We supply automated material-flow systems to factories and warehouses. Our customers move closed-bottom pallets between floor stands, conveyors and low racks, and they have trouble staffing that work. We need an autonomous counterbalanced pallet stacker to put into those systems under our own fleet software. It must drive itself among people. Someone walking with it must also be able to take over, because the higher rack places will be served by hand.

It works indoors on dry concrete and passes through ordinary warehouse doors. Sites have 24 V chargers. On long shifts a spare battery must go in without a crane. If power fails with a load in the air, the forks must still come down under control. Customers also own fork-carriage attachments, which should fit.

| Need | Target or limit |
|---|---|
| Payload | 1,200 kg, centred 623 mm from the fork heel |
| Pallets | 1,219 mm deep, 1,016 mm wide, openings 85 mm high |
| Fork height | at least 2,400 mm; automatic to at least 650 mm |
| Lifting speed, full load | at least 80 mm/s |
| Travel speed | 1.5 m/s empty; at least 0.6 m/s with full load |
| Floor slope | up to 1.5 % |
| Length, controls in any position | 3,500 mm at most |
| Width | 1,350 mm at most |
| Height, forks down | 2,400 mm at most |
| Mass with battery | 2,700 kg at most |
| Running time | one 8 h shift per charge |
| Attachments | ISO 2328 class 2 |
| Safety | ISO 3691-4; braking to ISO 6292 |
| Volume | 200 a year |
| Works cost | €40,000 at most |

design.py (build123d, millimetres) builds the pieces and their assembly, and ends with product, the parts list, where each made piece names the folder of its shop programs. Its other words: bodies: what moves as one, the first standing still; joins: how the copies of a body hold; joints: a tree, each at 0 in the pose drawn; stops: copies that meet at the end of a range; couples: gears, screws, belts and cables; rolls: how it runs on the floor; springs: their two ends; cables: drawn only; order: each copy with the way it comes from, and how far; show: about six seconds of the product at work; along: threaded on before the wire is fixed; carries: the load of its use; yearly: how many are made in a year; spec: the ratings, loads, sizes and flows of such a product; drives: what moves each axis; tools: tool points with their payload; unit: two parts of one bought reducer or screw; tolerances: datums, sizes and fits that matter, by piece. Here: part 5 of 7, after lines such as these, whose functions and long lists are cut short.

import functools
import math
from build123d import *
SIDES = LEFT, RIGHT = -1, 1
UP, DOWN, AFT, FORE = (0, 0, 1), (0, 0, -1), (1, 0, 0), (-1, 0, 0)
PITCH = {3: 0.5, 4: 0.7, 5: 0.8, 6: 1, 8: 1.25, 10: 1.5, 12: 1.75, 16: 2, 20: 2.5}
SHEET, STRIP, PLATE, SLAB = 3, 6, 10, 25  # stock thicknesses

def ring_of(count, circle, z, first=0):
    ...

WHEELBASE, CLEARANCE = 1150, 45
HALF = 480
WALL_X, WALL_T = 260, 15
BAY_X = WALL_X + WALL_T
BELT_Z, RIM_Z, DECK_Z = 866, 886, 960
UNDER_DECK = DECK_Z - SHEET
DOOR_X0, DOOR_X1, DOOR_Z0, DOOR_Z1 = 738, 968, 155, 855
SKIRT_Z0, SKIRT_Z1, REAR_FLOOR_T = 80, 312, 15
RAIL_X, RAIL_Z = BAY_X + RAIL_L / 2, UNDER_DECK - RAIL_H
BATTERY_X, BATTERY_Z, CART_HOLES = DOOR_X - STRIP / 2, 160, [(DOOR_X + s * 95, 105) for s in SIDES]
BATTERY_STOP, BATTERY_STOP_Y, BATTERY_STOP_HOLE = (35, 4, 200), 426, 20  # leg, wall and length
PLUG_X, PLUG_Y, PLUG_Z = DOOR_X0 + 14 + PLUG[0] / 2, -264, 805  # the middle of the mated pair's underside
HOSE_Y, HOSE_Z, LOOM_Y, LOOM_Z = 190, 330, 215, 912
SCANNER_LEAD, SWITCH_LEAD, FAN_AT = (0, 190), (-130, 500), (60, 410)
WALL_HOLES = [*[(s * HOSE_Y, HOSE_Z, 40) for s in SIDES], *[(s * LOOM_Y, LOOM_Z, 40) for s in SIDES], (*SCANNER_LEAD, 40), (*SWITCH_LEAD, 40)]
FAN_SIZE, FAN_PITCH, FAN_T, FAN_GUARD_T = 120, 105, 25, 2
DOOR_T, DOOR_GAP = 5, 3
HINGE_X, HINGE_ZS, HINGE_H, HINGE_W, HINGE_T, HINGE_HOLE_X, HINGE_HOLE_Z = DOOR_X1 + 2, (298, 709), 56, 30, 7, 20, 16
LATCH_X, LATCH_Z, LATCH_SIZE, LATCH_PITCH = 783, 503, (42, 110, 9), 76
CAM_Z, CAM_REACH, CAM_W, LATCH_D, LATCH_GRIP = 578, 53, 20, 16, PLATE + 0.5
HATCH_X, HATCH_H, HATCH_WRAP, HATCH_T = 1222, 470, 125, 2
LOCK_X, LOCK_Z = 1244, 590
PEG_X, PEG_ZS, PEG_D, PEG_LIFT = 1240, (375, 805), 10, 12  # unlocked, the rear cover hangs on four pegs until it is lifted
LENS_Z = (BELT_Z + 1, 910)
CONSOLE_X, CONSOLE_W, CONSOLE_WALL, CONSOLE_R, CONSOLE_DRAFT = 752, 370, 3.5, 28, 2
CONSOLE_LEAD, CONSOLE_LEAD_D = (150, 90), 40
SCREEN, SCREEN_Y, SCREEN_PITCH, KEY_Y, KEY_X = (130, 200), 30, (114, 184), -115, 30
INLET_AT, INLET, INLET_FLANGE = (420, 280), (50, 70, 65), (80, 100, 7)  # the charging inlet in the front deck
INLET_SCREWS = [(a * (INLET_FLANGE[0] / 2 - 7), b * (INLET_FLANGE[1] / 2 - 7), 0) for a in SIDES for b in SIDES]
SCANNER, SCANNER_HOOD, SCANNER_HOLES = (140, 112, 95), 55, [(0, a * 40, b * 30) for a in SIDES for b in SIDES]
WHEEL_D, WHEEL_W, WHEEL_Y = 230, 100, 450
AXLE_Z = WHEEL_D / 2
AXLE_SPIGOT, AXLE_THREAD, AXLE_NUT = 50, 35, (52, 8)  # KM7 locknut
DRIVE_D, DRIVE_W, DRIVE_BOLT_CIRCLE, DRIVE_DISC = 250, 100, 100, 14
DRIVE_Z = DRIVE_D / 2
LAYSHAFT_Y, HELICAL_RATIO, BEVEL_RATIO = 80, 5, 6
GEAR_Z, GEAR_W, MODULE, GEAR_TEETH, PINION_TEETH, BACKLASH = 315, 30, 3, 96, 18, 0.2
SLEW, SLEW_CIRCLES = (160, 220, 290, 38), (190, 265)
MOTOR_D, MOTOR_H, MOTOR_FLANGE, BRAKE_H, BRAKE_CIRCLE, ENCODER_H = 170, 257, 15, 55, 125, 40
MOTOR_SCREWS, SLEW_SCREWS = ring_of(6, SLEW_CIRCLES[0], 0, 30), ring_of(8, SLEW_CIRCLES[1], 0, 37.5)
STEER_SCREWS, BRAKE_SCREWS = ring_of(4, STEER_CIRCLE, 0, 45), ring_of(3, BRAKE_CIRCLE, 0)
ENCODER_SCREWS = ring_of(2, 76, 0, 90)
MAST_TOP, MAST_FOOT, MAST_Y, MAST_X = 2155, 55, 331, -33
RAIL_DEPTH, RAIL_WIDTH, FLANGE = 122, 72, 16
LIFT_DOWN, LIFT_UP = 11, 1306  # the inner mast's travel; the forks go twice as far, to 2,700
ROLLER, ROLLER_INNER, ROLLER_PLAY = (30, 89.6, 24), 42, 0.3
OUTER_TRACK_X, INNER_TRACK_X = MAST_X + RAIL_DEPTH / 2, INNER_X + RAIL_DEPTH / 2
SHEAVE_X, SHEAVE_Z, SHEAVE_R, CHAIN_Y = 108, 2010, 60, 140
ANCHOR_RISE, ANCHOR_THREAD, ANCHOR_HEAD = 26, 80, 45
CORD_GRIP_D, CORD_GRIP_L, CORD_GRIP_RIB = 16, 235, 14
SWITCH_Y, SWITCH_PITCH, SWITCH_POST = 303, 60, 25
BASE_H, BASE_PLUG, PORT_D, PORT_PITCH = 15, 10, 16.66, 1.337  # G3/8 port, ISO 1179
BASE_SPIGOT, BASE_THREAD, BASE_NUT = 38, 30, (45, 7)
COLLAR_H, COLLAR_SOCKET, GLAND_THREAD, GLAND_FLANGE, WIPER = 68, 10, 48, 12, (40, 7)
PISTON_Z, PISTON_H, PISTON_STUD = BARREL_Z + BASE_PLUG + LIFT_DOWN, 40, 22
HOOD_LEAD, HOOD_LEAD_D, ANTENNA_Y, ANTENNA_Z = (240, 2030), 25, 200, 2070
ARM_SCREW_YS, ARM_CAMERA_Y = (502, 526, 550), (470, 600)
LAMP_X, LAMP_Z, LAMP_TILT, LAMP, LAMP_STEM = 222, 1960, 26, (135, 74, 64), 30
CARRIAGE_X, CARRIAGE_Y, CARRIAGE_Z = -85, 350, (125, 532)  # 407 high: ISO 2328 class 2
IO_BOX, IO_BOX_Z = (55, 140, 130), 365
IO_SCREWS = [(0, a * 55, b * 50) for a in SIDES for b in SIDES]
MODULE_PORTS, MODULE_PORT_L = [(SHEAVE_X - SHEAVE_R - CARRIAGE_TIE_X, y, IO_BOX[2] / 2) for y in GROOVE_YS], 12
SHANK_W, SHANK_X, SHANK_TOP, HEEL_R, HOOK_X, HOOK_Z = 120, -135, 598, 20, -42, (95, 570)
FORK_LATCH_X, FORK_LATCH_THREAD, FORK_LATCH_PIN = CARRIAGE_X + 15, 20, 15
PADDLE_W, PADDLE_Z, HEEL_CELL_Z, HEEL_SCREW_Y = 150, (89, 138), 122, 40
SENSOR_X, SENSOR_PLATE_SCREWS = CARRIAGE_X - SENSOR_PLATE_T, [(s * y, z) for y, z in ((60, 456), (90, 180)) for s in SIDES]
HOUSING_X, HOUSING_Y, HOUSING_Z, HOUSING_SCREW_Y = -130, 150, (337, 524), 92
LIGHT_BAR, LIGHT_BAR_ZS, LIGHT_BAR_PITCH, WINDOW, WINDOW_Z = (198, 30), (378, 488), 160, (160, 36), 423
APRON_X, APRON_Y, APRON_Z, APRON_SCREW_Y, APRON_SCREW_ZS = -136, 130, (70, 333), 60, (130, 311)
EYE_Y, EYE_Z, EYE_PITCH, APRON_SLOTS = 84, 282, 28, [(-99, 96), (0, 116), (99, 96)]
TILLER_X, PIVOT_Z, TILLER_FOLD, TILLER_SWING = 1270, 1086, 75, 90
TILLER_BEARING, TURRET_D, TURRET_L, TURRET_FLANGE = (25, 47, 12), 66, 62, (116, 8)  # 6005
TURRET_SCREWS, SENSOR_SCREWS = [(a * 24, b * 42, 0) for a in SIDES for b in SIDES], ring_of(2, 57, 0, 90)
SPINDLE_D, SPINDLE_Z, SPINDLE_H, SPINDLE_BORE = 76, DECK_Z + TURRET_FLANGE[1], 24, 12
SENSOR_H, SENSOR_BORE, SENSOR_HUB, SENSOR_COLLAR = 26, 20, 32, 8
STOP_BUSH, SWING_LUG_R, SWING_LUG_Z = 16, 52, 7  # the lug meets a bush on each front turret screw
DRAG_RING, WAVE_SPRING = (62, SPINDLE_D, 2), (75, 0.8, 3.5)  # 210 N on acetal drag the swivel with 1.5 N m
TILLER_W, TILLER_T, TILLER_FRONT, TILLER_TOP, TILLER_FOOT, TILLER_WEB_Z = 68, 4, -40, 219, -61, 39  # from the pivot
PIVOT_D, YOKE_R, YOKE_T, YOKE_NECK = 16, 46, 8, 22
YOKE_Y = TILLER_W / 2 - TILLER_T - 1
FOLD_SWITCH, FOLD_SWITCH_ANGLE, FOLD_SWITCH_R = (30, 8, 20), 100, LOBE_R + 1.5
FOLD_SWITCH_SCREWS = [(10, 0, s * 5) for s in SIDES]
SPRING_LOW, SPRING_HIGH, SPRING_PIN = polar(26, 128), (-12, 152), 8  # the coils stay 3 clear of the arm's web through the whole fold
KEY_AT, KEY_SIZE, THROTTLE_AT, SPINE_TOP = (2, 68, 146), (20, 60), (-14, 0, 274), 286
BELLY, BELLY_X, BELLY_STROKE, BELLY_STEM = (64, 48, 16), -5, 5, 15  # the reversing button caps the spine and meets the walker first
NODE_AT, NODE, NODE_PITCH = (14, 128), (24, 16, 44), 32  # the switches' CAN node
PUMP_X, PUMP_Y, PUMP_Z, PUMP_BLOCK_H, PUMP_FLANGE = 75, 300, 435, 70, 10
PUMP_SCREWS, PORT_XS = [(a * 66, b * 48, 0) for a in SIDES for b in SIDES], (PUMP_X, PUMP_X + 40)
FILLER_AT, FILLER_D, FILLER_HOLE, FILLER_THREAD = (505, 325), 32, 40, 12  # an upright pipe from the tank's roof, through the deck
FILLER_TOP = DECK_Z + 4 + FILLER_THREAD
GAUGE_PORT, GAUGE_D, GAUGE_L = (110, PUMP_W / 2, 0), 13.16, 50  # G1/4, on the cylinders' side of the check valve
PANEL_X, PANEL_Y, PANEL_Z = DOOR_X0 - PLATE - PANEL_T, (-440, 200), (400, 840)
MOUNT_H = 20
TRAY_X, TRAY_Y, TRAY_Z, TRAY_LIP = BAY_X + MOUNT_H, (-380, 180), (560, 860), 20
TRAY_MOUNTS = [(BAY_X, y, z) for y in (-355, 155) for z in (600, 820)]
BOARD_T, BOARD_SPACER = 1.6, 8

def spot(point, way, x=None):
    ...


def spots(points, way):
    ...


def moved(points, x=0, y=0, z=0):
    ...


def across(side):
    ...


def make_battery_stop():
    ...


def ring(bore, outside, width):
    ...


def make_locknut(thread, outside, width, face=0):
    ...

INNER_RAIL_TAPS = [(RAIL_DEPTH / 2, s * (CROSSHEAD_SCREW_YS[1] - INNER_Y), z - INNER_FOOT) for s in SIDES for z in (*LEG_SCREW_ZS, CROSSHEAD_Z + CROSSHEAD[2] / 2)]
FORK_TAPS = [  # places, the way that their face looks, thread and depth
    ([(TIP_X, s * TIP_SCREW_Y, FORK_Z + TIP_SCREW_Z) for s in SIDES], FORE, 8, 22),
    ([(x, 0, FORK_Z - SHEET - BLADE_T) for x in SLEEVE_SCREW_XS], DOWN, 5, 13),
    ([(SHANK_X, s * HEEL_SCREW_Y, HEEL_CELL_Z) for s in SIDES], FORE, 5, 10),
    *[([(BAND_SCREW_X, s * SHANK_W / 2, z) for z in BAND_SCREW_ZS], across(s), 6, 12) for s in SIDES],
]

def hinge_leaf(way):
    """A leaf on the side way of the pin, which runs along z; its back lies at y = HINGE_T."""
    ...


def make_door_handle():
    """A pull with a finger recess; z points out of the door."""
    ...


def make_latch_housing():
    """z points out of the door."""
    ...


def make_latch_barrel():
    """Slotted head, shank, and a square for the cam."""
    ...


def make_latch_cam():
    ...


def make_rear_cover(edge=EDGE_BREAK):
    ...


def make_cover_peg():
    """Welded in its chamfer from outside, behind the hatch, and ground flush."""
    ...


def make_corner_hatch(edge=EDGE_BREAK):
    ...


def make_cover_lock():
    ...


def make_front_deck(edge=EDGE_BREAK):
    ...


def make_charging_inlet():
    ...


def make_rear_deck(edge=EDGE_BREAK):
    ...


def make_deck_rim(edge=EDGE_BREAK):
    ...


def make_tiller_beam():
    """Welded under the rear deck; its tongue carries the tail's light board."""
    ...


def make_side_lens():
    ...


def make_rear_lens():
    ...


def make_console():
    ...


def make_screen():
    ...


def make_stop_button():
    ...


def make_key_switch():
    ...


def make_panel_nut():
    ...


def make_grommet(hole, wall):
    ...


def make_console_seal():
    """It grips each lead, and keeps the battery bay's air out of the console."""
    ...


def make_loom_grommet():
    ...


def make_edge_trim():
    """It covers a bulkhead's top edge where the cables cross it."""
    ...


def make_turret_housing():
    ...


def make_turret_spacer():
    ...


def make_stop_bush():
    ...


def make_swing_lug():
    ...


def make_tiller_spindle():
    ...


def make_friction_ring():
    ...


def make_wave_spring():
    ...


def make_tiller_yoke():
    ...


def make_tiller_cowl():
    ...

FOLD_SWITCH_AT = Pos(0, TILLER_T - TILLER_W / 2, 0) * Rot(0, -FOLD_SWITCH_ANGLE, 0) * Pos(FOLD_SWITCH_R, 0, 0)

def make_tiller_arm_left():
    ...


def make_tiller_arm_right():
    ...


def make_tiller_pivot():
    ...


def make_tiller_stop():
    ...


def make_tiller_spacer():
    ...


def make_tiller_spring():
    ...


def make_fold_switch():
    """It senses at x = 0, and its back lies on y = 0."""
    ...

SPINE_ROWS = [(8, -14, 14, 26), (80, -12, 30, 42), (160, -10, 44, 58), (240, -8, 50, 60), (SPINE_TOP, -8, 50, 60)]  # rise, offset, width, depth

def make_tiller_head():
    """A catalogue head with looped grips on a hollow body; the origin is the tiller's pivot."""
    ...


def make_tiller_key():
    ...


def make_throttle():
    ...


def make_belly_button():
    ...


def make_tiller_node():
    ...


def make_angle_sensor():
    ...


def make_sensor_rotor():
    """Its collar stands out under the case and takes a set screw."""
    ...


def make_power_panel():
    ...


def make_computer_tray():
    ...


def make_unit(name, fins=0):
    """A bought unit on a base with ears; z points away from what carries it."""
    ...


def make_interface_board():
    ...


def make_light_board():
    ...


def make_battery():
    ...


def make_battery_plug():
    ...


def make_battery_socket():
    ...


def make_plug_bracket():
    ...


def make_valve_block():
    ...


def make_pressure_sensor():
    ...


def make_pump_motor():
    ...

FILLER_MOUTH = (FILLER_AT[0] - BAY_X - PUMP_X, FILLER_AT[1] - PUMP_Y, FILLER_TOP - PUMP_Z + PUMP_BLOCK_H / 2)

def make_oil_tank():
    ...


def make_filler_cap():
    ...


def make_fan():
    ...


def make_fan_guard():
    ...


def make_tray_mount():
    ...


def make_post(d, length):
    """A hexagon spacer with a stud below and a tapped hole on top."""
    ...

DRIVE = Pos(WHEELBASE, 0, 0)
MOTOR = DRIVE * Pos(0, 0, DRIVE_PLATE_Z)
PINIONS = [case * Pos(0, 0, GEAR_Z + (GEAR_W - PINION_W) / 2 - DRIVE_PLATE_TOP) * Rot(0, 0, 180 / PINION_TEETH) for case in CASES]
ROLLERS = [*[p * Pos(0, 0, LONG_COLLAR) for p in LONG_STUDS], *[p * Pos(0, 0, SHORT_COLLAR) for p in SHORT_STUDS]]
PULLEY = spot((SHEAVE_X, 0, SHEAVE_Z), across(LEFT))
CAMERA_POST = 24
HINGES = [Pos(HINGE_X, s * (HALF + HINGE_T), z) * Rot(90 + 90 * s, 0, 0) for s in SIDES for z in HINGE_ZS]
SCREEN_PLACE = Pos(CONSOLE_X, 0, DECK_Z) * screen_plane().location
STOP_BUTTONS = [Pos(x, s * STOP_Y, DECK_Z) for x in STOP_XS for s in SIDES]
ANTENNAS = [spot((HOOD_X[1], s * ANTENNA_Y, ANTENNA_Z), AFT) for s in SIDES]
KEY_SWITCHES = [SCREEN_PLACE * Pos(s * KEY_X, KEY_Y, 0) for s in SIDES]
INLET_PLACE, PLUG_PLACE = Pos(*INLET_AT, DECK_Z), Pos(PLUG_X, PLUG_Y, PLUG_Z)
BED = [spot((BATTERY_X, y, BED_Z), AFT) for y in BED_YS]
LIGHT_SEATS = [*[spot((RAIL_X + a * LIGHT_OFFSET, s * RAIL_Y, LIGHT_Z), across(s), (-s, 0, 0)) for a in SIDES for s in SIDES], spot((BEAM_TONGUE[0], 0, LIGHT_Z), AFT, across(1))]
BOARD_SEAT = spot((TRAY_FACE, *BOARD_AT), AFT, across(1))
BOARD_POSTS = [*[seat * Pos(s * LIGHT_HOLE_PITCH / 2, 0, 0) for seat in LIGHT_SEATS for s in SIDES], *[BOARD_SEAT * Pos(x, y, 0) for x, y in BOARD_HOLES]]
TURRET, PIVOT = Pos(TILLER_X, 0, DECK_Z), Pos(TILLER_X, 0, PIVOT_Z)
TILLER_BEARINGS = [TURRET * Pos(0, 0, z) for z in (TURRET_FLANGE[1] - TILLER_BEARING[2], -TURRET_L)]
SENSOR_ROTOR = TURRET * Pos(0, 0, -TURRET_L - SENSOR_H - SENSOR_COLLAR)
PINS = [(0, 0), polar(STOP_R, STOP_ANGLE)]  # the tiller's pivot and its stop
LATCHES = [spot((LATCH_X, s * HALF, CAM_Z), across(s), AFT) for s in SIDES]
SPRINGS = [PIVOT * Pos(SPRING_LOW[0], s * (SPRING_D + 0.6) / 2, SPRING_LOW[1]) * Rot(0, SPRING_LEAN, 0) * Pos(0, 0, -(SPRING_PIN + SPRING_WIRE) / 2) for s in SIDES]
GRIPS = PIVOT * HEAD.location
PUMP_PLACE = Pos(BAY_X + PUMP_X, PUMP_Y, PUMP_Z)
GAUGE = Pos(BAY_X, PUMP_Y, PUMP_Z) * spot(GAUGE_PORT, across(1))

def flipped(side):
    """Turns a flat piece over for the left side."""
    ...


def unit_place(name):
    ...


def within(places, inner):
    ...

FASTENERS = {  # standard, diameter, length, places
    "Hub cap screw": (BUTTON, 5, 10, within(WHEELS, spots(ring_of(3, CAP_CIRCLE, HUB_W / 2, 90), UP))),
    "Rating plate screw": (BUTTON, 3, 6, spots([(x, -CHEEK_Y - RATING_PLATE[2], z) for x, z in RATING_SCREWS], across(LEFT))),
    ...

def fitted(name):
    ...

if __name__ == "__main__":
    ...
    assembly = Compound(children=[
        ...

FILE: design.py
        *within(HINGES, [hinge_leaf(-1)]),  # Hinge door leaf
        *within(HINGES, [hinge_leaf(1)]),  # Hinge frame leaf
        *within([spot((LATCH_X, s * HALF, LATCH_Z), across(s), AFT) for s in SIDES], [make_door_handle()]),  # Door handle
        *within(LATCHES, [make_latch_housing()]),  # Latch housing
        *within(LATCHES, [make_latch_barrel()]),  # Latch barrel
        *within(LATCHES, [Pos(0, 0, -DOOR_T - 4) * make_locknut(LATCH_D, 22, 4)]),  # Latch nut
        *within(LATCHES, [Pos(0, 0, -LATCH_GRIP - DOOR_T / 2) * make_latch_cam()]),  # Latch cam
        Pos(0, 0, 0) * make_rear_cover(),  # Rear cover-1
        *within([spot((PEG_X, s * (HALF + SHEET), z), across(-s)) for s in SIDES for z in PEG_ZS], [make_cover_peg()]),  # Cover peg
        *within([Pos(0, 0, LOCK_Z) * flipped(-s) for s in SIDES], [make_corner_hatch()]),  # Corner hatch
        *within([spot((LOCK_X, s * (HALF + SHEET + HATCH_T), LOCK_Z), across(s), AFT) for s in SIDES], [make_cover_lock()]),  # Cover lock
        Pos(0, 0, 0) * make_front_deck(),  # Front deck-1
        INLET_PLACE * make_charging_inlet(),  # Charging inlet-1
        Pos(0, 0, UNDER_DECK) * make_rear_deck(),  # Rear deck-1
        Pos(0, 0, RIM_Z) * make_deck_rim(),  # Deck rim-1
        Pos(0, 0, 0) * make_tiller_beam(),  # Tiller beam-1
        *within([Pos(WALL_X, s * (HALF - 1.5 * SHEET), LENS_Z[0]) for s in SIDES], [make_side_lens()]),  # Side lens
        Pos(0, 0, LENS_Z[0]) * make_rear_lens(),  # Rear lens-1
        Pos(CONSOLE_X, 0, DECK_Z) * make_console(),  # Console-1
        SCREEN_PLACE * Pos(0, SCREEN_Y, 0) * make_screen(),  # Touch screen-1
        KEY_SWITCHES[0] * make_key_switch(),  # Mode key switch-1
        KEY_SWITCHES[1] * make_key_switch(),  # Main key switch-1
        *within(STOP_BUTTONS, [make_stop_button()]),  # Emergency stop button
        *within(within([*STOP_BUTTONS, *ANTENNAS, *within(KEY_SWITCHES, [Pos(0, 0, SHEET - CONSOLE_WALL)])], [Pos(0, 0, -SHEET) * Rot(180, 0, 0)]), [make_panel_nut()]),  # Panel nut
        *within(spots([(WALL_X, y, z) for y, z, _ in WALL_HOLES], AFT), [make_grommet(40, WALL_T)]),  # Wall grommet
        spot((WALL_X, 0, LOOM_Z), AFT, across(1)) * make_loom_grommet(),  # Loom grommet-1
        *within([Pos(x, 0, RAIL_Z) for x in (DOOR_X0 - PLATE, DOOR_X1)], [make_edge_trim()]),  # Edge trim
        Pos(CONSOLE_X + CONSOLE_LEAD[0], CONSOLE_LEAD[1], UNDER_DECK) * make_console_seal(),  # Console seal-1
        Pos(*FILLER_AT, UNDER_DECK) * make_grommet(FILLER_HOLE, SHEET),  # Deck grommet-1
        *within([spot((HOOD_LEAD[0], s * MAST_Y, HOOD_LEAD[1]), across(s)) for s in SIDES], [make_grommet(HOOD_LEAD_D, SHEET)]),  # Hood grommet
        # tiller
        TURRET * make_turret_housing(),  # Turret housing-1
        *within(TILLER_BEARINGS, [ring(TILLER_BEARING[0], 32, TILLER_BEARING[2])]),  # Turret bearing inner ring
        *within(TILLER_BEARINGS, [ring(32.1, *TILLER_BEARING[1:])]),  # Turret bearing outer ring
        TURRET * Pos(0, 0, TILLER_BEARING[2] - TURRET_L) * make_turret_spacer(),  # Turret spacer-1
        Pos(TILLER_X, 0, SPINDLE_Z) * make_tiller_spindle(),  # Tiller spindle-1
        Pos(TILLER_X, 0, SPINDLE_Z) * make_wave_spring(),  # Wave spring-1
        Pos(TILLER_X, 0, SPINDLE_Z + WAVE_SPRING[2]) * make_friction_ring(),  # Friction ring-1
        Pos(TILLER_X, 0, SPINDLE_Z + SWING_LUG_Z) * make_swing_lug(),  # Swing lug-1
        *within([TURRET * Pos(p) for p in moved(TURRET_SCREWS[:2], z=TURRET_FLANGE[1])], [make_stop_bush()]),  # Stop bush
        TURRET * Pos(0, 0, -TURRET_L - 7) * make_locknut(TILLER_BEARING[0], 38, 7, face=32),  # Spindle locknut-1
        TURRET * Pos(0, 0, -TURRET_L) * make_angle_sensor(),  # Tiller angle sensor-1
        SENSOR_ROTOR * make_sensor_rotor(),  # Angle sensor rotor-1
        *within([PIVOT * Pos(0, s * (YOKE_Y - YOKE_T / 2), 0) for s in SIDES], [make_tiller_yoke()]),  # Tiller yoke
        PIVOT * make_tiller_cowl(),  # Tiller cowl-1
        PIVOT * make_tiller_arm_left(),  # Tiller arm left-1
        PIVOT * make_tiller_arm_right(),  # Tiller arm right-1
        PIVOT * Rot(90, 0, 0) * make_tiller_pivot(),  # Tiller pivot-1
        PIVOT * Pos(PINS[1][0], 0, PINS[1][1]) * Rot(90, 0, 0) * make_tiller_stop(),  # Tiller stop-1
        PIVOT * Pos(SPRING_HIGH[0], 0, SPRING_HIGH[1]) * Rot(90, 0, 0) * make_tiller_spacer(),  # Tiller spacer-1
        *within(SPRINGS, [make_tiller_spring()]),  # Tiller spring
        PIVOT * make_tiller_head(),  # Tiller head-1
        *within([GRIPS * Pos(KEY_AT[0], s * KEY_AT[1], KEY_AT[2]) for s in SIDES], [make_tiller_key()]),  # Lift key
        *within([GRIPS * spot((THROTTLE_AT[0], s * SPINE_ROWS[-1][2] / 2, THROTTLE_AT[2]), across(s)) for s in SIDES], [make_throttle()]),  # Throttle wheel
        GRIPS * Pos(BELLY_X, 0, SPINE_TOP + BELLY_STROKE) * make_belly_button(),  # Reversing button-1
        PIVOT * FOLD_SWITCH_AT * make_fold_switch(),  # Fold switch-1
        PIVOT * Pos(NODE_AT[0], TILLER_W / 2 - TILLER_T, NODE_AT[1]) * make_tiller_node(),  # Tiller node-1
        # power and electronics
        Pos(BATTERY_X, 0, BATTERY_Z) * make_battery(),  # Battery-1
        *within([Pos(BATTERY_X, s * BATTERY_STOP_Y, DOOR_Z0) * Rot(0, 0, 90 - 90 * s) for s in SIDES], [make_battery_stop()]),  # Battery stop
        Pos(0, PLUG_Y, 0) * make_plug_bracket(),  # Plug bracket-1
        PLUG_PLACE * make_battery_socket(),  # Battery socket-1
        PLUG_PLACE * make_battery_plug(),  # Battery plug-1

        Pos(BAY_X, PUMP_Y, PUMP_Z) * make_valve_block(),  # Pump valve block-1
        GAUGE * make_pressure_sensor(),  # Pressure sensor-1
        PUMP_PLACE * Pos(0, 0, PUMP_BLOCK_H / 2) * make_pump_motor(),  # Pump motor-1
        PUMP_PLACE * Pos(0, 0, -PUMP_BLOCK_H / 2) * make_oil_tank(),  # Oil tank-1
        Pos(*FILLER_AT, FILLER_TOP) * make_filler_cap(),  # Filler cap-1
        Pos(PANEL_X, 0, 0) * make_power_panel(),  # Power panel-1
        unit_place("Traction controller") * make_unit("Traction controller"),  # Traction controller-1
        unit_place("Pump controller") * make_unit("Pump controller"),  # Pump controller-1
        unit_place("Steering controller") * make_unit("Steering controller"),  # Steering controller-1
        unit_place("Main contactor") * make_unit("Main contactor"),  # Main contactor-1
        unit_place("Main fuse") * make_unit("Main fuse"),  # Main fuse-1
        unit_place("Converter") * make_unit("Converter"),  # Converter-1
        Pos(TRAY_X, 0, 0) * make_computer_tray(),  # Computer tray-1
        *within(spots(TRAY_MOUNTS, AFT), [make_tray_mount()]),  # Tray mount
        unit_place("Computer") * make_unit("Computer", fins=12),  # Computer-1
        unit_place("Safety controller") * make_unit("Safety controller"),  # Safety controller-1
        unit_place("Network switch") * make_unit("Network switch"),  # Network switch-1
        unit_place("Inertial sensor") * make_unit("Inertial sensor"),  # Inertial sensor-1
        unit_place("Horn") * make_unit("Horn"),  # Horn-1
        spot((BAY_X, *FAN_AT), AFT, across(1)) * make_fan_guard(),  # Fan guard-1
        spot((BAY_X + FAN_GUARD_T, *FAN_AT), AFT, across(1)) * make_fan(),  # Fan-1
        BOARD_SEAT * Pos(0, 0, BOARD_SPACER) * make_interface_board(),  # Interface board-1
        *within(LIGHT_SEATS, [Pos(0, 0, BOARD_SPACER) * make_light_board()]),  # Light board
        *within(BOARD_POSTS, [make_post(3, BOARD_SPACER)]),  # Board post
        # screws, nuts and pins
        *fitted("Hub cap screw"),  # Hub cap screw
        *fitted("Rating plate screw"),  # Rating plate screw
        *fitted("Ballast rod"),  # Ballast rod
        *fitted("Ballast nut"),  # Ballast nut
        *fitted("Guard screw"),  # Guard screw
        *fitted("Guard lid screw"),  # Guard lid screw
        *fitted("Rear scanner screw"),  # Rear scanner screw
        *fitted("Front scanner screw"),  # Front scanner screw
        *fitted("Camera weld nut"),  # Camera weld nut
        *fitted("Camera screw"),  # Camera screw
        *fitted("Drive plate screw"),  # Drive plate screw
        *fitted("Slewing ring screw"),  # Slewing ring screw
        *fitted("Traction motor screw"),  # Traction motor screw
        *fitted("Steering flange screw"),  # Steering flange screw
        *fitted("Brake screw"),  # Brake screw
        *fitted("Traction encoder screw"),  # Traction encoder screw
        *fitted("Wheel bolt"),  # Wheel bolt
        *fitted("Pad screw, thread lock"),  # Pad screw, thread lock
        *fitted("Trunnion screw"),  # Trunnion screw
        *fitted("Mast foot screw"),  # Mast foot screw
        *fitted("Scanner bracket screw"),  # Scanner bracket screw
        *fitted("Crosshead screw"),  # Crosshead screw
        *fitted("Leg screw"),  # Leg screw
        *fitted("Chain keeper screw"),  # Chain keeper screw
        *fitted("Chain keeper nut"),  # Chain keeper nut
        *fitted("Rod screw"),  # Rod screw
        *fitted("Anchor lock nut"),  # Anchor lock nut
        *fitted("Anchor nut"),  # Anchor nut
        *fitted("Height encoder screw"),  # Height encoder screw
        *fitted("Height switch screw"),  # Height switch screw
        *fitted("Magnet screw"),  # Magnet screw
        *fitted("Column screw"),  # Column screw
        *fitted("Hood screw"),  # Hood screw
        *fitted("Mast guard screw"),  # Mast guard screw
        *fitted("Column weld nut"),  # Column weld nut
        *fitted("Arm foot screw"),  # Arm foot screw
        *fitted("Mast camera screw"),  # Mast camera screw
        *fitted("Lamp screw"),  # Lamp screw
        *fitted("Fork stop screw"),  # Fork stop screw
        *fitted("Fork tip screw"),  # Fork tip screw
        *fitted("Sleeve screw"),  # Sleeve screw
        *fitted("Heel sensor screw"),  # Heel sensor screw
        *fitted("Paddle screw"),  # Paddle screw
        *fitted("Band screw"),  # Band screw
        *fitted("Carriage sensor screw"),  # Carriage sensor screw
        *fitted("Sensor plate screw"),  # Sensor plate screw
        *fitted("Top sensor screw"),  # Top sensor screw
        *fitted("Module screw"),  # Module screw
        *fitted("Carriage cover screw"),  # Carriage cover screw
        *fitted("Battery stop screw"),  # Battery stop screw
        *fitted("Plug bracket screw"),  # Plug bracket screw
        *fitted("Plug screw"),  # Plug screw
        *fitted("Inlet screw"),  # Inlet screw
        *fitted("Door leaf screw"),  # Door leaf screw
        *fitted("Frame leaf screw"),  # Frame leaf screw
        *fitted("Handle screw"),  # Handle screw
        *fitted("Cam screw"),  # Cam screw
        *fitted("Deck screw"),  # Deck screw
        *fitted("Console screw"),  # Console screw
        *fitted("Screen screw"),  # Screen screw
        *fitted("Screen nut"),  # Screen nut
        *fitted("Turret screw"),  # Turret screw
        *fitted("Stop bush screw"),  # Stop bush screw
        *fitted("Angle sensor screw"),  # Angle sensor screw
        *fitted("Rotor set screw"),  # Rotor set screw
        *fitted("Spring pin"),  # Spring pin
        *fitted("Pivot screw, thread lock"),  # Pivot screw, thread lock
        *fitted("Spacer screw"),  # Spacer screw
        *fitted("Head bolt"),  # Head bolt
        *fitted("Node screw"),  # Node screw
        *fitted("Fold switch screw"),  # Fold switch screw
        *fitted("Head nut"),  # Head nut
        *fitted("Pump screw"),  # Pump screw
        *fitted("Pump flange screw"),  # Pump flange screw
        *fitted("Panel screw"),  # Panel screw
        *fitted("Power unit screw"),  # Power unit screw
        *fitted("Tray weld nut"),  # Tray weld nut
        *fitted("Tray unit screw"),  # Tray unit screw
        *fitted("Horn screw"),  # Horn screw
        *fitted("Tray screw"),  # Tray screw
        *fitted("Fan screw"),  # Fan screw
        *fitted("Board screw"),  # Board screw
    ])


# ---------------------------------------------------------------- product

GREY, CHARCOAL, LIGHT, BLACK = "#626166 paint", "#3a3b3d paint", "#b9b7be paint", "#232325 paint"
S235, S355, DC01 = "mild steel S235", "structural steel S355", "steel DC01"
MADE = [  # material, finish, pieces
    (S355, GREY, "Floor, Front wall, Front bulkhead, Rear bulkhead, Side plate, Rear floor, Drive wall, Cheek, Sill, Trunnion seat, Trunnion cap, Drive plate"),
    (S235, GREY, "Skirt, Fender, Deck rail, Battery bearer, Battery guide, Door stop, Battery stop, Plug bracket, Cover peg, Ballast slab, Battery door, Tiller beam"),
    (DC01, GREY, "Rear cover, Corner hatch, Front deck, Rear deck, Deck rim"),
    (S355, CHARCOAL, "Outer rail left, Outer rail right, Mast gusset, Mast foot, Cylinder tie, Anchor tie, Top tie, Column bar, Inner tie, Stud seat, Carriage stop, Crosshead, Crosshead leg, Sheave lug"),
    (S355, CHARCOAL, "Carriage plate, Roller plate, Carriage tie, Anchor lug, Cylinder barrel, Cylinder base, Cylinder collar, Fork sleeve"),
    (S355, "steel", "Stub axle, Trunnion, Long stud, Short stud"),
    (S235, CHARCOAL, "Scanner bracket, Camera arm, Arm foot, Guard back, Guard floor"),
    (DC01, CHARCOAL, "Heel paddle, Heel band, Sensor housing, Carriage apron, Guard wrap left, Guard wrap right, Guard lid"),
    (DC01, LIGHT, "Mast column left, Mast column right, Mast hood, Hub cap"),
    (S235, "#9a999e paint", "Tiller arm left, Tiller arm right, Tiller yoke, Tiller cowl"),
    (S355, "#9a999e paint", "Tiller spindle, Swing lug"),
    (S235, "zinc steel", "Mast shim, Pad shim, Wheel spacer, Sheave spacer, Pulley spacer, Turret spacer, Lamp stem, Stop bush"),
    (S355, "zinc steel", "Latch cam"),
    (DC01, "zinc steel", "Computer tray"),
    ("alloy steel 42CrMo4", CHARCOAL, "Fork tip"),
    ("alloy steel 42CrMo4", "steel", "Chain sheave"),  # bar that is sold quenched and tempered: the chain's plates run on their edges
    ("steel C45", "steel", "Steering gear, Steering pinion, Sheave pin, Pulley pin, Piston, Tiller pivot, Tiller stop, Tiller spacer"),
    ("hardened shaft steel", "chrome", "Piston rod"),
    ("cast iron", "#4c4b4f paint", "Wheel hub"),
    ("cast iron", "cast iron", "Cylinder gland"),
    ("phosphor bronze", "bronze", "Thrust pad"),
    ("aluminium 6061-T6", "aluminium", "Turret housing, Power panel, Sensor plate"),
    ("aluminium 5052-H32", "#2c2c2e paint", "Rating plate"),
    ("acetal (POM)", "#d9d4c5 plastic", "Cable pulley"),
    ("acetal (POM)", "#1e1f21 plastic", "Friction ring"),
    ("PC", "clear", "Mast guard"),
    ("acrylic", "#f1edf4 plastic", "Side lens, Rear lens"),
    ("ABS", "#c4c4c6 plastic", "Console"),
    ("spring steel", "zinc steel", "Tiller spring, Cable spring"),
    ("FR4", "green plastic", "Interface board, Light board"),
]


def threads(points, way, d, length, male=False, pitch=None):
    """Threads that run from these points along way."""
    return [{"male": male, "d": d, "pitch": pitch or PITCH[d], "from": list(p), "to": list(Vector(p) + Vector(way) * length)} for p in points]


def bought(name, finish, grams, *lists, **more):
    return {"bought": name, "finish": finish, "grams": grams, **({"threads": sum(lists, [])} if lists else {}), **more}


def post(d, length):
    return bought(f"hexagon spacer M{d} x {length:g}, male-female", "zinc steel", round(d * d * length / 55), threads([(0, 0, 0)], DOWN, d, 1.6 * d, True), threads([(0, 0, length)], DOWN, d, 2 * d))


ORIGIN = [(0, 0, 0)]
PANEL_THREAD = threads(ORIGIN, DOWN, 22, 16, True, 1)
GEARBOX = f"helical-bevel wheel gearbox {HELICAL_RATIO * BEVEL_RATIO}:1, 1650 kg, taper roller bearings"
TRACTION = "three-phase traction motor 24 V 2.5 kW 2750 rpm"  # 8.7 N m up to 1.2 m/s; from there its field is weakened, to 3,440 rpm at 1.5 m/s
STEERING = "steering servo motor 24 V 400 W, geared 50:1, with encoder"
SLEWING, GUIDE_ROLLER = "four-point slewing bearing 160 x 290 x 38, sealed, with pilots", "mast guide roller bearing 30 x 89.6 x 24"  # rollers are picked from graded diameters to suit each rail; one size is drawn
HINGE, LAMP_NAME = "surface hinge 56 x 60, 180 degrees", "blue LED spot lamp 24 V 6 W"
TILLER_HEAD = "pallet truck tiller head 24 V with throttle, lift keys and belly switch"
LATCH = "quarter-turn latch 16 mm, slotted, with a sprung detent at both ends"
BED_NAME, CONNECTOR = "conveyor roller 50 x 150 on a 15 axle, 250 kg, sealed ball bearings", "battery connector pair 350 A, keyed, with a handle"
STEEL, DARK = "steel", "#1e1f21 plastic"
BOUGHT = {
    "Anti-tip pad": bought("polyurethane buffer 80 x 60, 92 Shore A, M16", "#232325 plastic", 480, threads(ORIGIN, UP, 16, REAR_FLOOR_T - 1, True)),
    "Battery roller axle": bought(BED_NAME, "zinc steel", 260),
    "Battery roller": bought(BED_NAME, "zinc steel", 620),
    "Load tyre": bought("press-on polyurethane tyre 230 x 100 x 175 on a steel band", "#c28f6c plastic", 3600),
    "Wheel bearing inner ring": bought("ball bearing 6208-2RS", STEEL, 130),
    "Wheel bearing outer ring": bought("ball bearing 6208-2RS", STEEL, 240),
    "Axle locknut": bought("locknut KM7 M35 x 1.5, self-locking", STEEL, 65, threads(ORIGIN, UP, AXLE_THREAD, AXLE_NUT[1], pitch=1.5)),
    "Slewing bearing outer ring": bought(SLEWING, STEEL, 6800, threads(moved(SLEW_SCREWS, z=SLEW[3]), DOWN, 10, SLEW[3] - 5)),
    "Slewing bearing inner ring": bought(SLEWING, STEEL, 5000),
    "Steering motor": bought(STEERING, BLACK, 6200),
    "Steering motor shaft": bought(STEERING, STEEL, 400, threads(ORIGIN, UP, 6, 16)),
    "Steering encoder": bought("absolute multi-turn safety encoder, CANopen, on a bearing flange", "aluminium", 700),
    "Steering encoder shaft": bought("absolute multi-turn safety encoder, CANopen, on a bearing flange", STEEL, 400, threads(ORIGIN, UP, 6, 16)),
    "Gearbox housing": bought(GEARBOX, BLACK, 21000, threads(moved(MOTOR_SCREWS, z=GEAR_Z), DOWN, 10, 22)),
    "Gearbox input shaft": bought(GEARBOX, STEEL, 700),
    "Gearbox layshaft": bought(GEARBOX, STEEL, 2200),
    "Gearbox output shaft": bought(GEARBOX, STEEL, 4800, threads([(x, DRIVE_DISC, z) for x, z, _ in ring_of(5, DRIVE_BOLT_CIRCLE, 0, 90)], across(1), 12, 20)),
    "Drive wheel": bought("polyurethane drive wheel 250 x 100, five bolts", "#c28f6c plastic", 11000),
    "Traction motor stator": bought(TRACTION, "aluminium", 19000, threads(moved(BRAKE_SCREWS, z=MOTOR_H), DOWN, 6, 14)),
    "Traction motor rotor": bought(TRACTION, STEEL, 9500),
    "Traction brake": bought("spring-applied brake 24 V 30 W, 20 N m", BLACK, 4600, threads(moved(ENCODER_SCREWS, z=BRAKE_H), DOWN, 5, 10)),
    "Traction encoder": bought("hollow-shaft incremental safety encoder, two isolated outputs", "aluminium", 300),
    "Inner rail": bought("rolled mast I-section 122 x 70, track 90, roots R6, cut to 2104 and drilled", CHARCOAL, 54700, threads(INNER_RAIL_TAPS, FORE, 12, FLANGE), material=S355),
    "Circlip": bought("circlip DIN 471 30 x 1.5", "blackened steel", 3, material="spring steel", flexible=True),
    "Guide roller inner ring": bought(GUIDE_ROLLER, STEEL, 130),
    "Guide roller": bought(GUIDE_ROLLER, STEEL, 820),
    "Sheave bearing inner ring": bought("ball bearing 3206-2RS", STEEL, 110),
    "Sheave bearing outer ring": bought("ball bearing 3206-2RS", STEEL, 180),
    "Lift chain": bought("leaf chain BL534 with M16 anchor", "blackened steel", 1900, threads(ORIGIN, DOWN, 16, ANCHOR_THREAD, True)),
    "Chain anchor": bought("leaf chain anchor BL534, M16", "zinc steel", 280, threads(ORIGIN, DOWN, 16, ANCHOR_THREAD, True)),
    "Height encoder": bought("draw-wire safety encoder 3 m, CANopen", "aluminium", 600),
    "Draw wire eye": bought("draw-wire end fitting M6", STEEL, 12, threads(ORIGIN, DOWN, 6, 10, True)),
    "Spring eye": bought("spring anchor eye M5", "stainless steel", 5, threads(ORIGIN, DOWN, 5, 10, True)),
    "Cable grip": bought("wire mesh cable grip for 7 to 10, with an offset eye", "stainless steel", 18),
    "Cord grip": bought("cable gland M16 x 1.5 with a strain relief sleeve, for 5 to 10", "stainless steel", 45, threads(ORIGIN, DOWN, CORD_GRIP_D, 10, True, 1.5)),
    "Switch post": post(4, SWITCH_POST),
    "Height switch": bought("coded magnetic safety switch", DARK, 70),
    "Switch magnet": bought("coded actuator for a magnetic safety switch", DARK, 25),
    "Rod wiper": bought("rod wiper 32 x 40 x 7, metal-cased", "#2d56b0 plastic", 8, material="TPU"),
    "Piston seal": bought("piston U-seal 40 x 32 x 6, polyurethane, 400 bar", "black rubber", 3, material="TPU"),
    "Piston guide ring": bought("PTFE-bronze guide tape 10 x 2.5", "#6b4a2f plastic", 9, material="PTFE"),
    "Cylinder locknut": bought("locknut KM6 M30 x 1.5, self-locking", STEEL, 45, threads(ORIGIN, UP, BASE_THREAD, BASE_NUT[1], pitch=1.5)),
    "Port seal": bought("bonded seal G3/8, steel with an NBR lip, 400 bar", "zinc steel", 3),
    "Hose burst valve": bought("hose-burst valve G3/8", "zinc steel", 130, threads(ORIGIN, UP, PORT_D, 12, True, PORT_PITCH)),
    "Breather": bought("sintered bronze breather M5", "brass", 3, threads(ORIGIN, DOWN, 5, 5, True)),
    "Mast guard washer": {"bought": "ISO7089 M6"},
    "Mast camera": bought("depth camera, USB 3, in an IP54 case", "#66748a paint", 320, threads([(SHEET, 0, y - MAST_Y - STRIP) for y in ARM_SCREW_YS], AFT, 5, 10)),
    "Depth camera": bought("depth camera, USB 3, panel mount", DARK, 90),
    "Blue lamp": bought(LAMP_NAME, BLACK, 620, *[threads([(0, s * LAMP[1] / 2, 0)], across(-s), 8, 16) for s in SIDES]),
    "Blue lamp lens": bought(LAMP_NAME, "#2f7bff plastic", 10),
    "Antenna": bought("dual-band Wi-Fi puck antenna, panel mount", DARK, 70, PANEL_THREAD),
    "Fork": bought("forged fork arm 120 x 40, ISO 2330, class 2 hooks, 1000 kg at 600, cut and drilled by its maker", CHARCOAL, 72800,
                   *[threads(points, -Vector(way), d, depth) for points, way, d, depth in FORK_TAPS], threads([(FORK_LATCH_X, 0, HOOK_Z[1])], DOWN, FORK_LATCH_THREAD, HOOK_Z[1] - CARRIAGE_Z[1], pitch=1.5), material="alloy steel 42CrMo4"),
    "Fork latch": bought("sprung latch pin 15 for class 2 fork hooks, in an M20 x 1.5 sleeve", "blackened steel", 130, threads(ORIGIN, DOWN, FORK_LATCH_THREAD, HOOK_Z[1] - CARRIAGE_Z[1] - 4, True, 1.5)),
    "Tip sensor": bought("photoelectric sensor M12 x 1, 24 V", "stainless steel", 25, threads([(0, 0, -4)], DOWN, 12, 22, True, 1)),
    "Heel sensor": bought("pallet contact load cell bar, 24 V", "aluminium", 210, *[threads([(-7, s * (PADDLE_W / 2 - SHEET), 0)], across(-s), 5, 10) for s in SIDES]),
    "Housing post": post(5, SENSOR_X - HOUSING_X - SHEET),
    "Apron post": post(5, SENSOR_X - APRON_X - SHEET),
    "Camera post": post(4, CAMERA_POST),
    "Board post": post(3, BOARD_SPACER),
    "Light bar": bought("LED work light bar 24 V 5 W", "#f4f2ea plastic", 220, threads([(0, s * LIGHT_BAR_PITCH / 2, 0) for s in SIDES], FORE, 4, 12)),
    "Pallet sensor": bought("laser distance sensor 24 V", "#8a1f1f plastic", 45, threads([(0, 0, s * EYE_PITCH / 2) for s in SIDES], FORE, 4, 12)),
    "Load top sensor": bought("time-of-flight load sensor 24 V, with lead duct", "#55565a paint", 110),
    "Carriage module": bought("remote I/O and USB extender module 24 V", DARK, 700, threads(IO_SCREWS, FORE, 5, 10), threads(MODULE_PORTS, DOWN, CORD_GRIP_D, MODULE_PORT_L, pitch=1.5)),
    "Safety scanner": bought("safety laser scanner 24 V, 275 degrees, protective range 4 m, Ethernet", DARK, 1150, threads(SCANNER_HOLES, AFT, 5, 10)),
    "Hinge door leaf": bought(HINGE, BLACK, 55),
    "Hinge frame leaf": bought(HINGE, BLACK, 70),
    "Door handle": bought("recessed pull handle 110 x 42", DARK, 35, threads([(0, b * LATCH_PITCH / 2, 0) for b in SIDES], UP, 5, LATCH_SIZE[2] - 2)),
    "Latch housing": bought(LATCH, "#77767b paint", 12, threads(ORIGIN, DOWN, LATCH_D, LATCH_GRIP - 0.2, True, 1)),
    "Latch barrel": bought(LATCH, "#77767b paint", 16, threads([(0, 0, -LATCH_GRIP - DOOR_T)], UP, 5, 10)),
    "Latch nut": bought("slim nut M16 x 1", "zinc steel", 5, threads(ORIGIN, UP, LATCH_D, 4, pitch=1)),
    "Cover lock": bought("captive wing lock M8", "chrome", 35, threads(ORIGIN, DOWN, 8, HATCH_T + SHEET + PLATE, True)),
    "Touch screen": bought("touch screen 7 inch 24 V, panel mount", DARK, 650),
    "Mode key switch": bought("key selector switch 22 mm, manual or automatic", DARK, 60, PANEL_THREAD),
    "Main key switch": bought("key switch 22 mm 24 V 10 A, on or off", DARK, 60, PANEL_THREAD),
    "Charging inlet": bought("charging socket 24 V 80 A with pilot contacts and a sprung lid", DARK, 260, threads(INLET_SCREWS, UP, 4, INLET_FLANGE[2] - 1)),
    "Emergency stop button": bought("emergency stop button 22 mm, two NC contacts", "#a3201c plastic", 55, PANEL_THREAD),
    "Panel nut": bought("panel nut M22 x 1", DARK, 3, threads(ORIGIN, UP, 22, 6, pitch=1)),
    "Wall grommet": bought("rubber grommet 40 x 32 x 15", "black rubber", 12, material="rubber"),
    "Loom grommet": bought("oval rubber grommet 130 x 36 x 15", "black rubber", 26, material="rubber"),
    "Fork lead bush": bought("rubber cable bush 18 x 14.5 x 25", "black rubber", 4, material="rubber"),
    "Guard lead bush": bought("rubber cable bush 18 x 14.5 x 19", "black rubber", 3, material="rubber"),
    "Edge trim": bought("rubber edge trim for 10 mm plate", "black rubber", 45, material="rubber"),
    "Deck grommet": bought("rubber grommet 40 x 32 x 3", "black rubber", 6, material="rubber"),
    "Console seal": bought("sealing grommet 40 x 3 for four cables, IP66", "black rubber", 12, material="rubber"),
    "Hood grommet": bought("rubber grommet 25 x 17 x 3", "black rubber", 3, material="rubber"),
    "Turret bearing inner ring": bought("ball bearing 6005-2RS", STEEL, 30),
    "Turret bearing outer ring": bought("ball bearing 6005-2RS", STEEL, 50),
    "Spindle locknut": bought("locknut KM5 M25 x 1.5, self-locking", STEEL, 25, threads(ORIGIN, UP, TILLER_BEARING[0], 7, pitch=1.5)),
    "Wave spring": bought("wave spring 75 x 62 x 0.8, free height 6.4, 210 N at 3.5", "stainless steel", 8, material="stainless spring steel 301", flexible=True),
    "Fold switch": bought("flat inductive safety switch 24 V, range 4, two outputs", "#e0b91c plastic", 20, threads(FOLD_SWITCH_SCREWS, across(1), 3, FOLD_SWITCH[1] - 1)),
    "Tiller angle sensor": bought("hollow-shaft angle encoder, two channels", DARK, 160),
    "Angle sensor rotor": bought("hollow-shaft angle encoder, two channels", STEEL, 100, threads([(SENSOR_HUB / 2, 0, SENSOR_COLLAR / 2)], FORE, 4, 6)),
    "Tiller head": bought(TILLER_HEAD, "#303236 plastic", 1300),
    "Lift key": bought(TILLER_HEAD, "#b3262b plastic", 20),
    "Throttle wheel": bought(TILLER_HEAD, "#aeb8b8 plastic", 35),
    "Reversing button": bought(TILLER_HEAD, "#5a1c1e plastic", 30),
    "Tiller node": bought("CAN safety input module 24 V, potted", DARK, 28, threads([(0, 0, s * NODE_PITCH / 2) for s in SIDES], across(-1), 4, 8)),
    "Battery": bought("valve-regulated lead-acid traction battery 24 V 375 Ah, AGM, 850 x 219 x 627", BLACK, 290000),
    "Battery socket": bought(CONNECTOR, "#b3262b plastic", 330),
    "Battery plug": bought(CONNECTOR, "#b3262b plastic", 390),
    "Pump valve block": bought("hydraulic gear pump 7.5 l/min 160 bar in a block with relief, check and hand lowering valves, a 24 V holding valve and a 24 V pressure-compensated proportional lowering valve", "aluminium", 6100, threads([GAUGE_PORT], across(-1), GAUGE_D, 14, pitch=PORT_PITCH),
                               *[threads(moved(PUMP_SCREWS, x=PUMP_X, z=s * PUMP_BLOCK_H / 2), (0, 0, -s), 6, 12) for s in SIDES]),
    "Pressure sensor": bought("safety pressure transducer 24 V, 250 bar, G1/4 with its seal", "stainless steel", 90, threads(ORIGIN, DOWN, GAUGE_D, 12, True, PORT_PITCH)),
    "Pump motor": bought("DC pump motor 24 V 3 kW", BLACK, 16000),
    "Oil tank": bought("oil tank 10 l with suction filter, suction, return and filler pipes, filled with 8 l", "#e6e2d3 plastic", 9000, threads([FILLER_MOUTH], DOWN, FILLER_D, FILLER_THREAD, True, 1.5)),
    "Filler cap": bought("filler cap M32 x 1.5 with breather and dipstick", DARK, 40, threads(ORIGIN, DOWN, FILLER_D, FILLER_THREAD, pitch=1.5)),
    "Traction controller": bought("AC motor controller 24 V 250 A, CAN, precharge, safe torque off", DARK, 1900),
    "Pump controller": bought("DC pump controller 24 V 300 A, CAN, precharge, enable input, current-controlled output for a proportional valve", DARK, 1900),
    "Steering controller": bought("steering controller 24 V 70 A, CAN, precharge, safe torque off", DARK, 900),
    "Main contactor": bought("main contactor 24 V 300 A with mirror contact", DARK, 700),
    "Main fuse": bought("fuse holder: 300 A main, 100 A charge, 80 A steering, 20 A control and 10 A key", DARK, 380),
    "Converter": bought("isolated converter 24 V to 24 V 400 W with an enable input", "aluminium", 900),
    "Tray mount": bought("rubber mount 25 x 20, M6", "black rubber", 28, threads(ORIGIN, DOWN, 6, 12, True), threads([(0, 0, MOUNT_H)], DOWN, 6, 11)),
    "Computer": bought("fanless vehicle computer 24 V 90 W", "#44474c paint", 3200),
    "Safety controller": bought("safety controller 24 V, PL d, with speed monitor and two force-guided 6 A relays", "#e0b91c plastic", 600),
    "Network switch": bought("Ethernet switch 24 V, eight ports", "#44474c paint", 400),
    "Inertial sensor": bought("six-axis inertial sensor, CAN, with a two-channel slope output", "aluminium", 60),
    "Horn": bought("horn 24 V 1.5 A", BLACK, 250),
    "Fan guard": bought("finger guard for a 120 mm fan", DARK, 20),
    "Fan": bought("fan 120 mm 24 V 4 W", DARK, 180),
}
PLANNED_THREADS = {  # where two made pieces screw together
    "Piston": threads([(0, 0, PISTON_H + 4)], UP, 16, PISTON_STUD - 4, True),
    "Piston rod": threads(ORIGIN, UP, 16, PISTON_STUD + 4),
    "Cylinder gland": threads([(0, 0, -6)], DOWN, GLAND_THREAD, 18, True, 1.5),
    "Cylinder collar": threads(ORIGIN, DOWN, GLAND_THREAD, 26, pitch=1.5),
}
PIECES = {name: {"folder": name.lower().replace(" ", "_"), "material": material, "finish": finish} for material, finish, names in MADE for name in names.split(", ")}
PIECES |= {name: PIECES[name] | {"threads": listed} for name, listed in PLANNED_THREADS.items()} | BOUGHT
PIECES |= {name: {"bought": f"{standard} {'' if standard in ('TAPPING', 'ISO2338') else 'M'}{d}" + (f"x{length}" if length else "")} for name, (standard, d, length, _) in FASTENERS.items()}
COUNTS = {name: len(entry[3]) for name, entry in FASTENERS.items()}


def copies(name, *numbers):
    """Copies by their numbers; without numbers, all of a fastener."""
    return [f"{name}-{k}" for k in numbers or range(1, COUNTS[name] + 1)]


def each(names, *numbers):
    return [copy for name in names.split(", ") for copy in copies(name, *numbers)]


def share(name, k, groups=2):
    """The numbers of a fastener's copies that belong to the k-th of equal groups."""
    size = COUNTS[name] // groups
    return range((k - 1) * size + 1, k * size + 1)


def put(names, way=None, travel=None, **more):
    return {"put": [names] if isinstance(names, str) else names, **({"from": list(way), "travel": travel} if way else {}), **more}


def group(name, *steps):
    return {"group": name, "steps": list(steps)}


def fasten(name, *numbers, by=()):
    """Steps that run in a fastener's copies, each along its own axis; by is the way that leads there from outside."""
    standard, _, length, places = FASTENERS[name]
    ways = {}
    for k in numbers or range(1, len(places) + 1):
        ways.setdefault(axis_of(places[k - 1]), []).append(f"{name}-{k}")
    travel = (length or 60) + 5
    return [put(names, path=[[travel * v for v in way], *by]) if by else put(names, way, travel) for way, names in ways.items()]


def axis_of(place, sign=1, axis="z"):
    return tuple(round(sign * v, 6) + 0.0 for v in getattr(place, axis + "_axis").direction)


def joined(how, *pairs):
    return [[a, b, how] for first, second in pairs for a in ([first] if isinstance(first, str) else first) for b in ([second] if isinstance(second, str) else second)]


def hinge(name, on, place, **more):
    return {"name": name, "type": "hinge", "on": on, "moves": name, "at": list(place.position), "axis": list(axis_of(place)), **more}


BOTH = [(1, LEFT, "left"), (2, RIGHT, "right")]
PAD_SCREW = "Pad screw, thread lock"
ROLLER_NAMES = ["left top roller", "right top roller", "left foot roller", "right foot roller", *[f"{hand} {level} carriage roller" for hand in ("left", "right") for level in ("lower", "upper")]]
ROLLER_CARRIERS = ["frame"] * 2 + ["inner mast"] * 2 + ["carriage"] * 4
ROLLER_TRACKS = [*copies("Inner rail", 1, 2), "Outer rail left-1", "Outer rail right-1", *copies("Inner rail", 1, 1, 2, 2)]
BED_NUMBERS = range(1, len(BED) + 1)
OUTER_RAILS = {1: "Outer rail left-1", 2: "Outer rail right-1"}
COLUMNS = {1: "Mast column left-1", 2: "Mast column right-1"}
GUARD_WRAPS = {1: "Guard wrap left-1", 2: "Guard wrap right-1"}

BODIES = {
    "frame": [],
    "steering": [*each("Slewing bearing inner ring, Steering gear, Gearbox housing, Traction motor stator, Traction brake, Traction encoder", 1), *each("Traction motor screw, Brake screw, Traction encoder screw")],
    "drive wheel": [*each("Drive wheel, Gearbox output shaft", 1), *copies("Wheel bolt")],
    "layshaft": ["Gearbox layshaft-1"],
    "traction rotor": each("Traction motor rotor, Gearbox input shaft", 1),
    "steering pinion": ["Steering pinion-1", "Steering motor shaft-1", "Thrust pad-12", f"{PAD_SCREW}-12"],
    "encoder pinion": ["Steering pinion-2", "Steering encoder shaft-1", "Thrust pad-13", f"{PAD_SCREW}-13"],
    **{f"{hand} load wheel": [*each("Wheel hub, Load tyre, Hub cap", k), *copies("Wheel bearing outer ring", 2 * k - 1, 2 * k), *copies("Hub cap screw", *share("Hub cap screw", k))] for k, _, hand in BOTH},
    "inner mast": [*each("Inner rail, Stud seat, Short stud, Carriage stop, Crosshead leg, Sheave bearing inner ring, Piston, Piston seal, Piston guide ring, Piston rod", 1, 2), *copies("Inner tie", 1, 2, 3),
                   *each("Crosshead, Sheave pin, Circlip, Pulley pin, Pulley spacer, Draw wire eye, Switch magnet", 1), *each("Guide roller inner ring, Pad shim", 3, 4), *each("Sheave lug, Sheave spacer", 1, 2, 3, 4),
                   *copies("Thrust pad", 3, 4, 9, 10, 11, 14, 15), *copies(PAD_SCREW, 3, 4, 9, 10, 11, 14, 15), *each("Crosshead screw, Leg screw, Chain keeper screw, Chain keeper nut, Rod screw, Magnet screw")],
    "carriage": [*each("Carriage plate, Carriage tie, Sensor plate, Sensor housing, Carriage apron, Load top sensor, Carriage module", 1), "Depth camera-3",
                 *each("Roller plate, Anchor lug, Chain anchor, Fork, Fork latch, Fork sleeve, Fork tip, Tip sensor, Heel sensor, Heel paddle, Heel band, Housing post, Camera post, Light bar, Pallet sensor, Fork lead bush", 1, 2),
                 *copies("Short stud", 3, 4, 5, 6), *each("Apron post, Cord grip", 1, 2, 3, 4), *each("Guide roller inner ring, Pad shim, Thrust pad", 5, 6, 7, 8), *copies("Pad shim", 9, 10, 11, 12), *copies(PAD_SCREW, 5, 6, 7, 8), *each("Anchor nut, Anchor lock nut", 3, 4), *copies("Camera screw", 5, 6),
                 *each("Fork stop screw, Fork tip screw, Sleeve screw, Heel sensor screw, Paddle screw, Band screw, Carriage sensor screw, Sensor plate screw, Top sensor screw, Module screw, Carriage cover screw")],
    **{name: [f"Guide roller-{k}"] for k, name in enumerate(ROLLER_NAMES, 1)},
    **{f"{hand} sheave": each("Chain sheave, Sheave bearing outer ring", k) for k, _, hand in BOTH},
    "cable pulley": ["Cable pulley-1"],
    "tiller swivel": [*each("Tiller spindle, Turret spacer, Spindle locknut, Angle sensor rotor, Rotor set screw, Tiller cowl, Swing lug, Spring pin", 1), *each("Tiller yoke, Turret bearing inner ring", 1, 2)],
    "tiller": [*each("Tiller arm left, Tiller arm right, Tiller pivot, Tiller stop, Tiller spacer, Tiller head, Reversing button, Fold switch, Tiller node", 1), *each("Tiller spring, Lift key, Throttle wheel", 1, 2), *copies("Pivot screw, thread lock"), *each("Spacer screw, Head bolt, Head nut, Node screw, Fold switch screw")],
    **{f"{hand} door": [*each("Battery door, Door handle, Latch housing, Latch nut", k), *copies("Hinge door leaf", 2 * k - 1, 2 * k), *copies("Door leaf screw", *share("Door leaf screw", k)), *copies("Handle screw", *share("Handle screw", k))] for k, _, hand in BOTH},
    **{f"{hand} latch": each("Latch barrel, Latch cam, Cam screw", k) for k, _, hand in BOTH},
}

JOINS = [
    *joined("weld",  # MAG fillet welds, a butt weld along the tiller arm; the weld nuts are projection-welded
            ("Floor-1", [*each("Front wall, Front bulkhead, Rear bulkhead", 1), *each("Battery bearer, Side plate", 1, 2)]),
            (each("Front wall, Front bulkhead, Rear bulkhead", 1), each("Side plate, Deck rail", 1, 2)),
            ("Rear floor-1", [*each("Rear bulkhead, Skirt", 1), *each("Side plate, Drive wall", 1, 2)]),
            ("Rear bulkhead-1", each("Drive wall, Battery guide", 1, 2)), ("Rear cover-1", copies("Cover peg", 1, 2, 3, 4)), ("Front wall-1", copies("Cheek", 1, 2)),
            *[(f"Cheek-{k}", each("Stub axle, Trunnion seat, Fender, Sill", k)) for k in (1, 2)],
            *[(f"Side plate-{k}", each("Door stop, Fender, Sill", k)) for k in (1, 2)],
            *[(OUTER_RAILS[k], [*each("Mast gusset, Trunnion, Long stud", k), "Top tie-1", *copies("Column bar", 3 * k - 2, 3 * k - 1, 3 * k)]) for k in (1, 2)],
            (copies("Mast gusset", 1, 2), each("Mast foot, Cylinder tie, Anchor tie", 1)),
            *[(f"Inner rail-{k}", [*each("Carriage stop, Stud seat", k), *copies("Inner tie", 1, 2, 3)]) for k in (1, 2)], *[(f"Stud seat-{k}", f"Short stud-{k}") for k in (1, 2)],
            ("Crosshead-1", [*copies("Crosshead leg", 1, 2), *copies("Sheave lug", 1, 2, 3, 4)]),
            *[(f"Roller plate-{k}", [*each("Carriage plate, Carriage tie", 1), f"Anchor lug-{k}", *copies("Short stud", 2 * k + 1, 2 * k + 2)]) for k in (1, 2)],
            *[(f"Cylinder barrel-{k}", each("Cylinder base, Cylinder collar", k)) for k in (1, 2)],
            *[(f"Arm foot-{k}", f"Camera arm-{k}") for k in (1, 2)],
            *[(GUARD_WRAPS[k], [*each("Guard back, Guard floor", k), *copies("Camera weld nut", 2 * k - 1, 2 * k)]) for k in (1, 2)],
            *[(COLUMNS[k], copies("Column weld nut", *share("Column weld nut", k))) for k in (1, 2)], ("Computer tray-1", copies("Tray weld nut")),
            ("Rear deck-1", each("Deck rim, Tiller beam", 1)), (each("Tiller spindle, Tiller cowl", 1), copies("Tiller yoke", 1, 2)), ("Tiller spindle-1", "Swing lug-1"), ("Tiller arm left-1", "Tiller arm right-1")),
    *joined("press",
            *[(f"Wheel hub-{k}", [f"Load tyre-{k}", *copies("Wheel bearing outer ring", 2 * k - 1, 2 * k)]) for k in (1, 2)],
            *[(f"Chain sheave-{k}", f"Sheave bearing outer ring-{k}") for k in (1, 2)], *[(f"Cylinder gland-{k}", f"Rod wiper-{k}") for k in (1, 2)],
            ("Turret housing-1", copies("Turret bearing outer ring", 1, 2)), ("Spring pin-1", copies("Tiller yoke", 1, 2)),
            ("Carriage plate-1", copies("Fork lead bush", 1, 2)), ("Skirt-1", copies("Guard lead bush", 1, 2, 3, 4)),
            ("Traction motor rotor-1", "Gearbox input shaft-1")),
    *joined("glue", ("Front deck-1", copies("Side lens", 1, 2)), ("Deck rim-1", "Rear lens-1")),
    *joined("glue", ("Front bulkhead-1", "Edge trim-1"), ("Rear bulkhead-1", "Edge trim-2")),
    *joined("rests", ("Battery-1", copies("Battery roller", *BED_NUMBERS)), (copies("Battery roller axle", *BED_NUMBERS), copies("Battery bearer", 1, 2))),
    *joined("linked", *[(f"Cable spring-{k}", each("Spring eye, Cable grip", k)) for k in (1, 2, 3, 4)]),
    *joined("snap", ("Circlip-1", "Sheave pin-1")),
]

JOINTS = [
    hinge("steering", "frame", DRIVE, range=[-90, 90]),
    hinge("drive wheel", "steering", spot((WHEELBASE, 0, DRIVE_Z), across(1))),
    hinge("layshaft", "steering", MOTOR * Pos(0, LAYSHAFT_Y, -150)),
    hinge("traction rotor", "steering", MOTOR),
    hinge("steering pinion", "frame", PINIONS[0]),
    hinge("encoder pinion", "frame", PINIONS[1]),
    *[hinge(f"{hand} load wheel", "frame", spot((0, s * WHEEL_Y, AXLE_Z), across(1))) for _, s, hand in BOTH],
    {"name": "lift", "type": "slide", "on": "frame", "moves": "inner mast", "at": [INNER_TRACK_X, 0, SHEAVE_Z], "axis": list(UP), "range": [-LIFT_DOWN, LIFT_UP]},
    {"name": "carriage", "type": "slide", "on": "inner mast", "moves": "carriage", "at": [INNER_TRACK_X, 0, IO_BOX_Z], "axis": list(UP), "range": [-LIFT_DOWN, LIFT_UP]},
    *[hinge(name, carrier, place * Pos(0, 0, ROLLER[2] / 2)) for name, carrier, place in zip(ROLLER_NAMES, ROLLER_CARRIERS, ROLLERS)],
    *[hinge(f"{hand} sheave", "inner mast", spot((SHEAVE_X, s * CHAIN_Y, SHEAVE_Z), across(-1))) for _, s, hand in BOTH],
    hinge("cable pulley", "inner mast", PULLEY),
    hinge("tiller swivel", "frame", TURRET, range=[-TILLER_SWING, TILLER_SWING], holds_by=["Friction ring-1", "Tiller spindle-1"]),
    hinge("tiller", "tiller swivel", PIVOT * Rot(-90, 0, 0), range=[0, TILLER_FOLD], holds_by="hand"),
    *[hinge(f"{hand} door", "frame", spot((HINGE_X, s * (HALF + HINGE_T), LATCH_Z), (0, 0, -s)), range=[0, 180], after={f"{hand} latch": 90}) for _, s, hand in BOTH],
    *[hinge(f"{hand} latch", f"{hand} door", spot((LATCH_X, s * HALF, CAM_Z), across(s)), range=[0, 90], holds_by=each("Latch barrel, Latch housing", k)) for k, s, hand in BOTH],
]
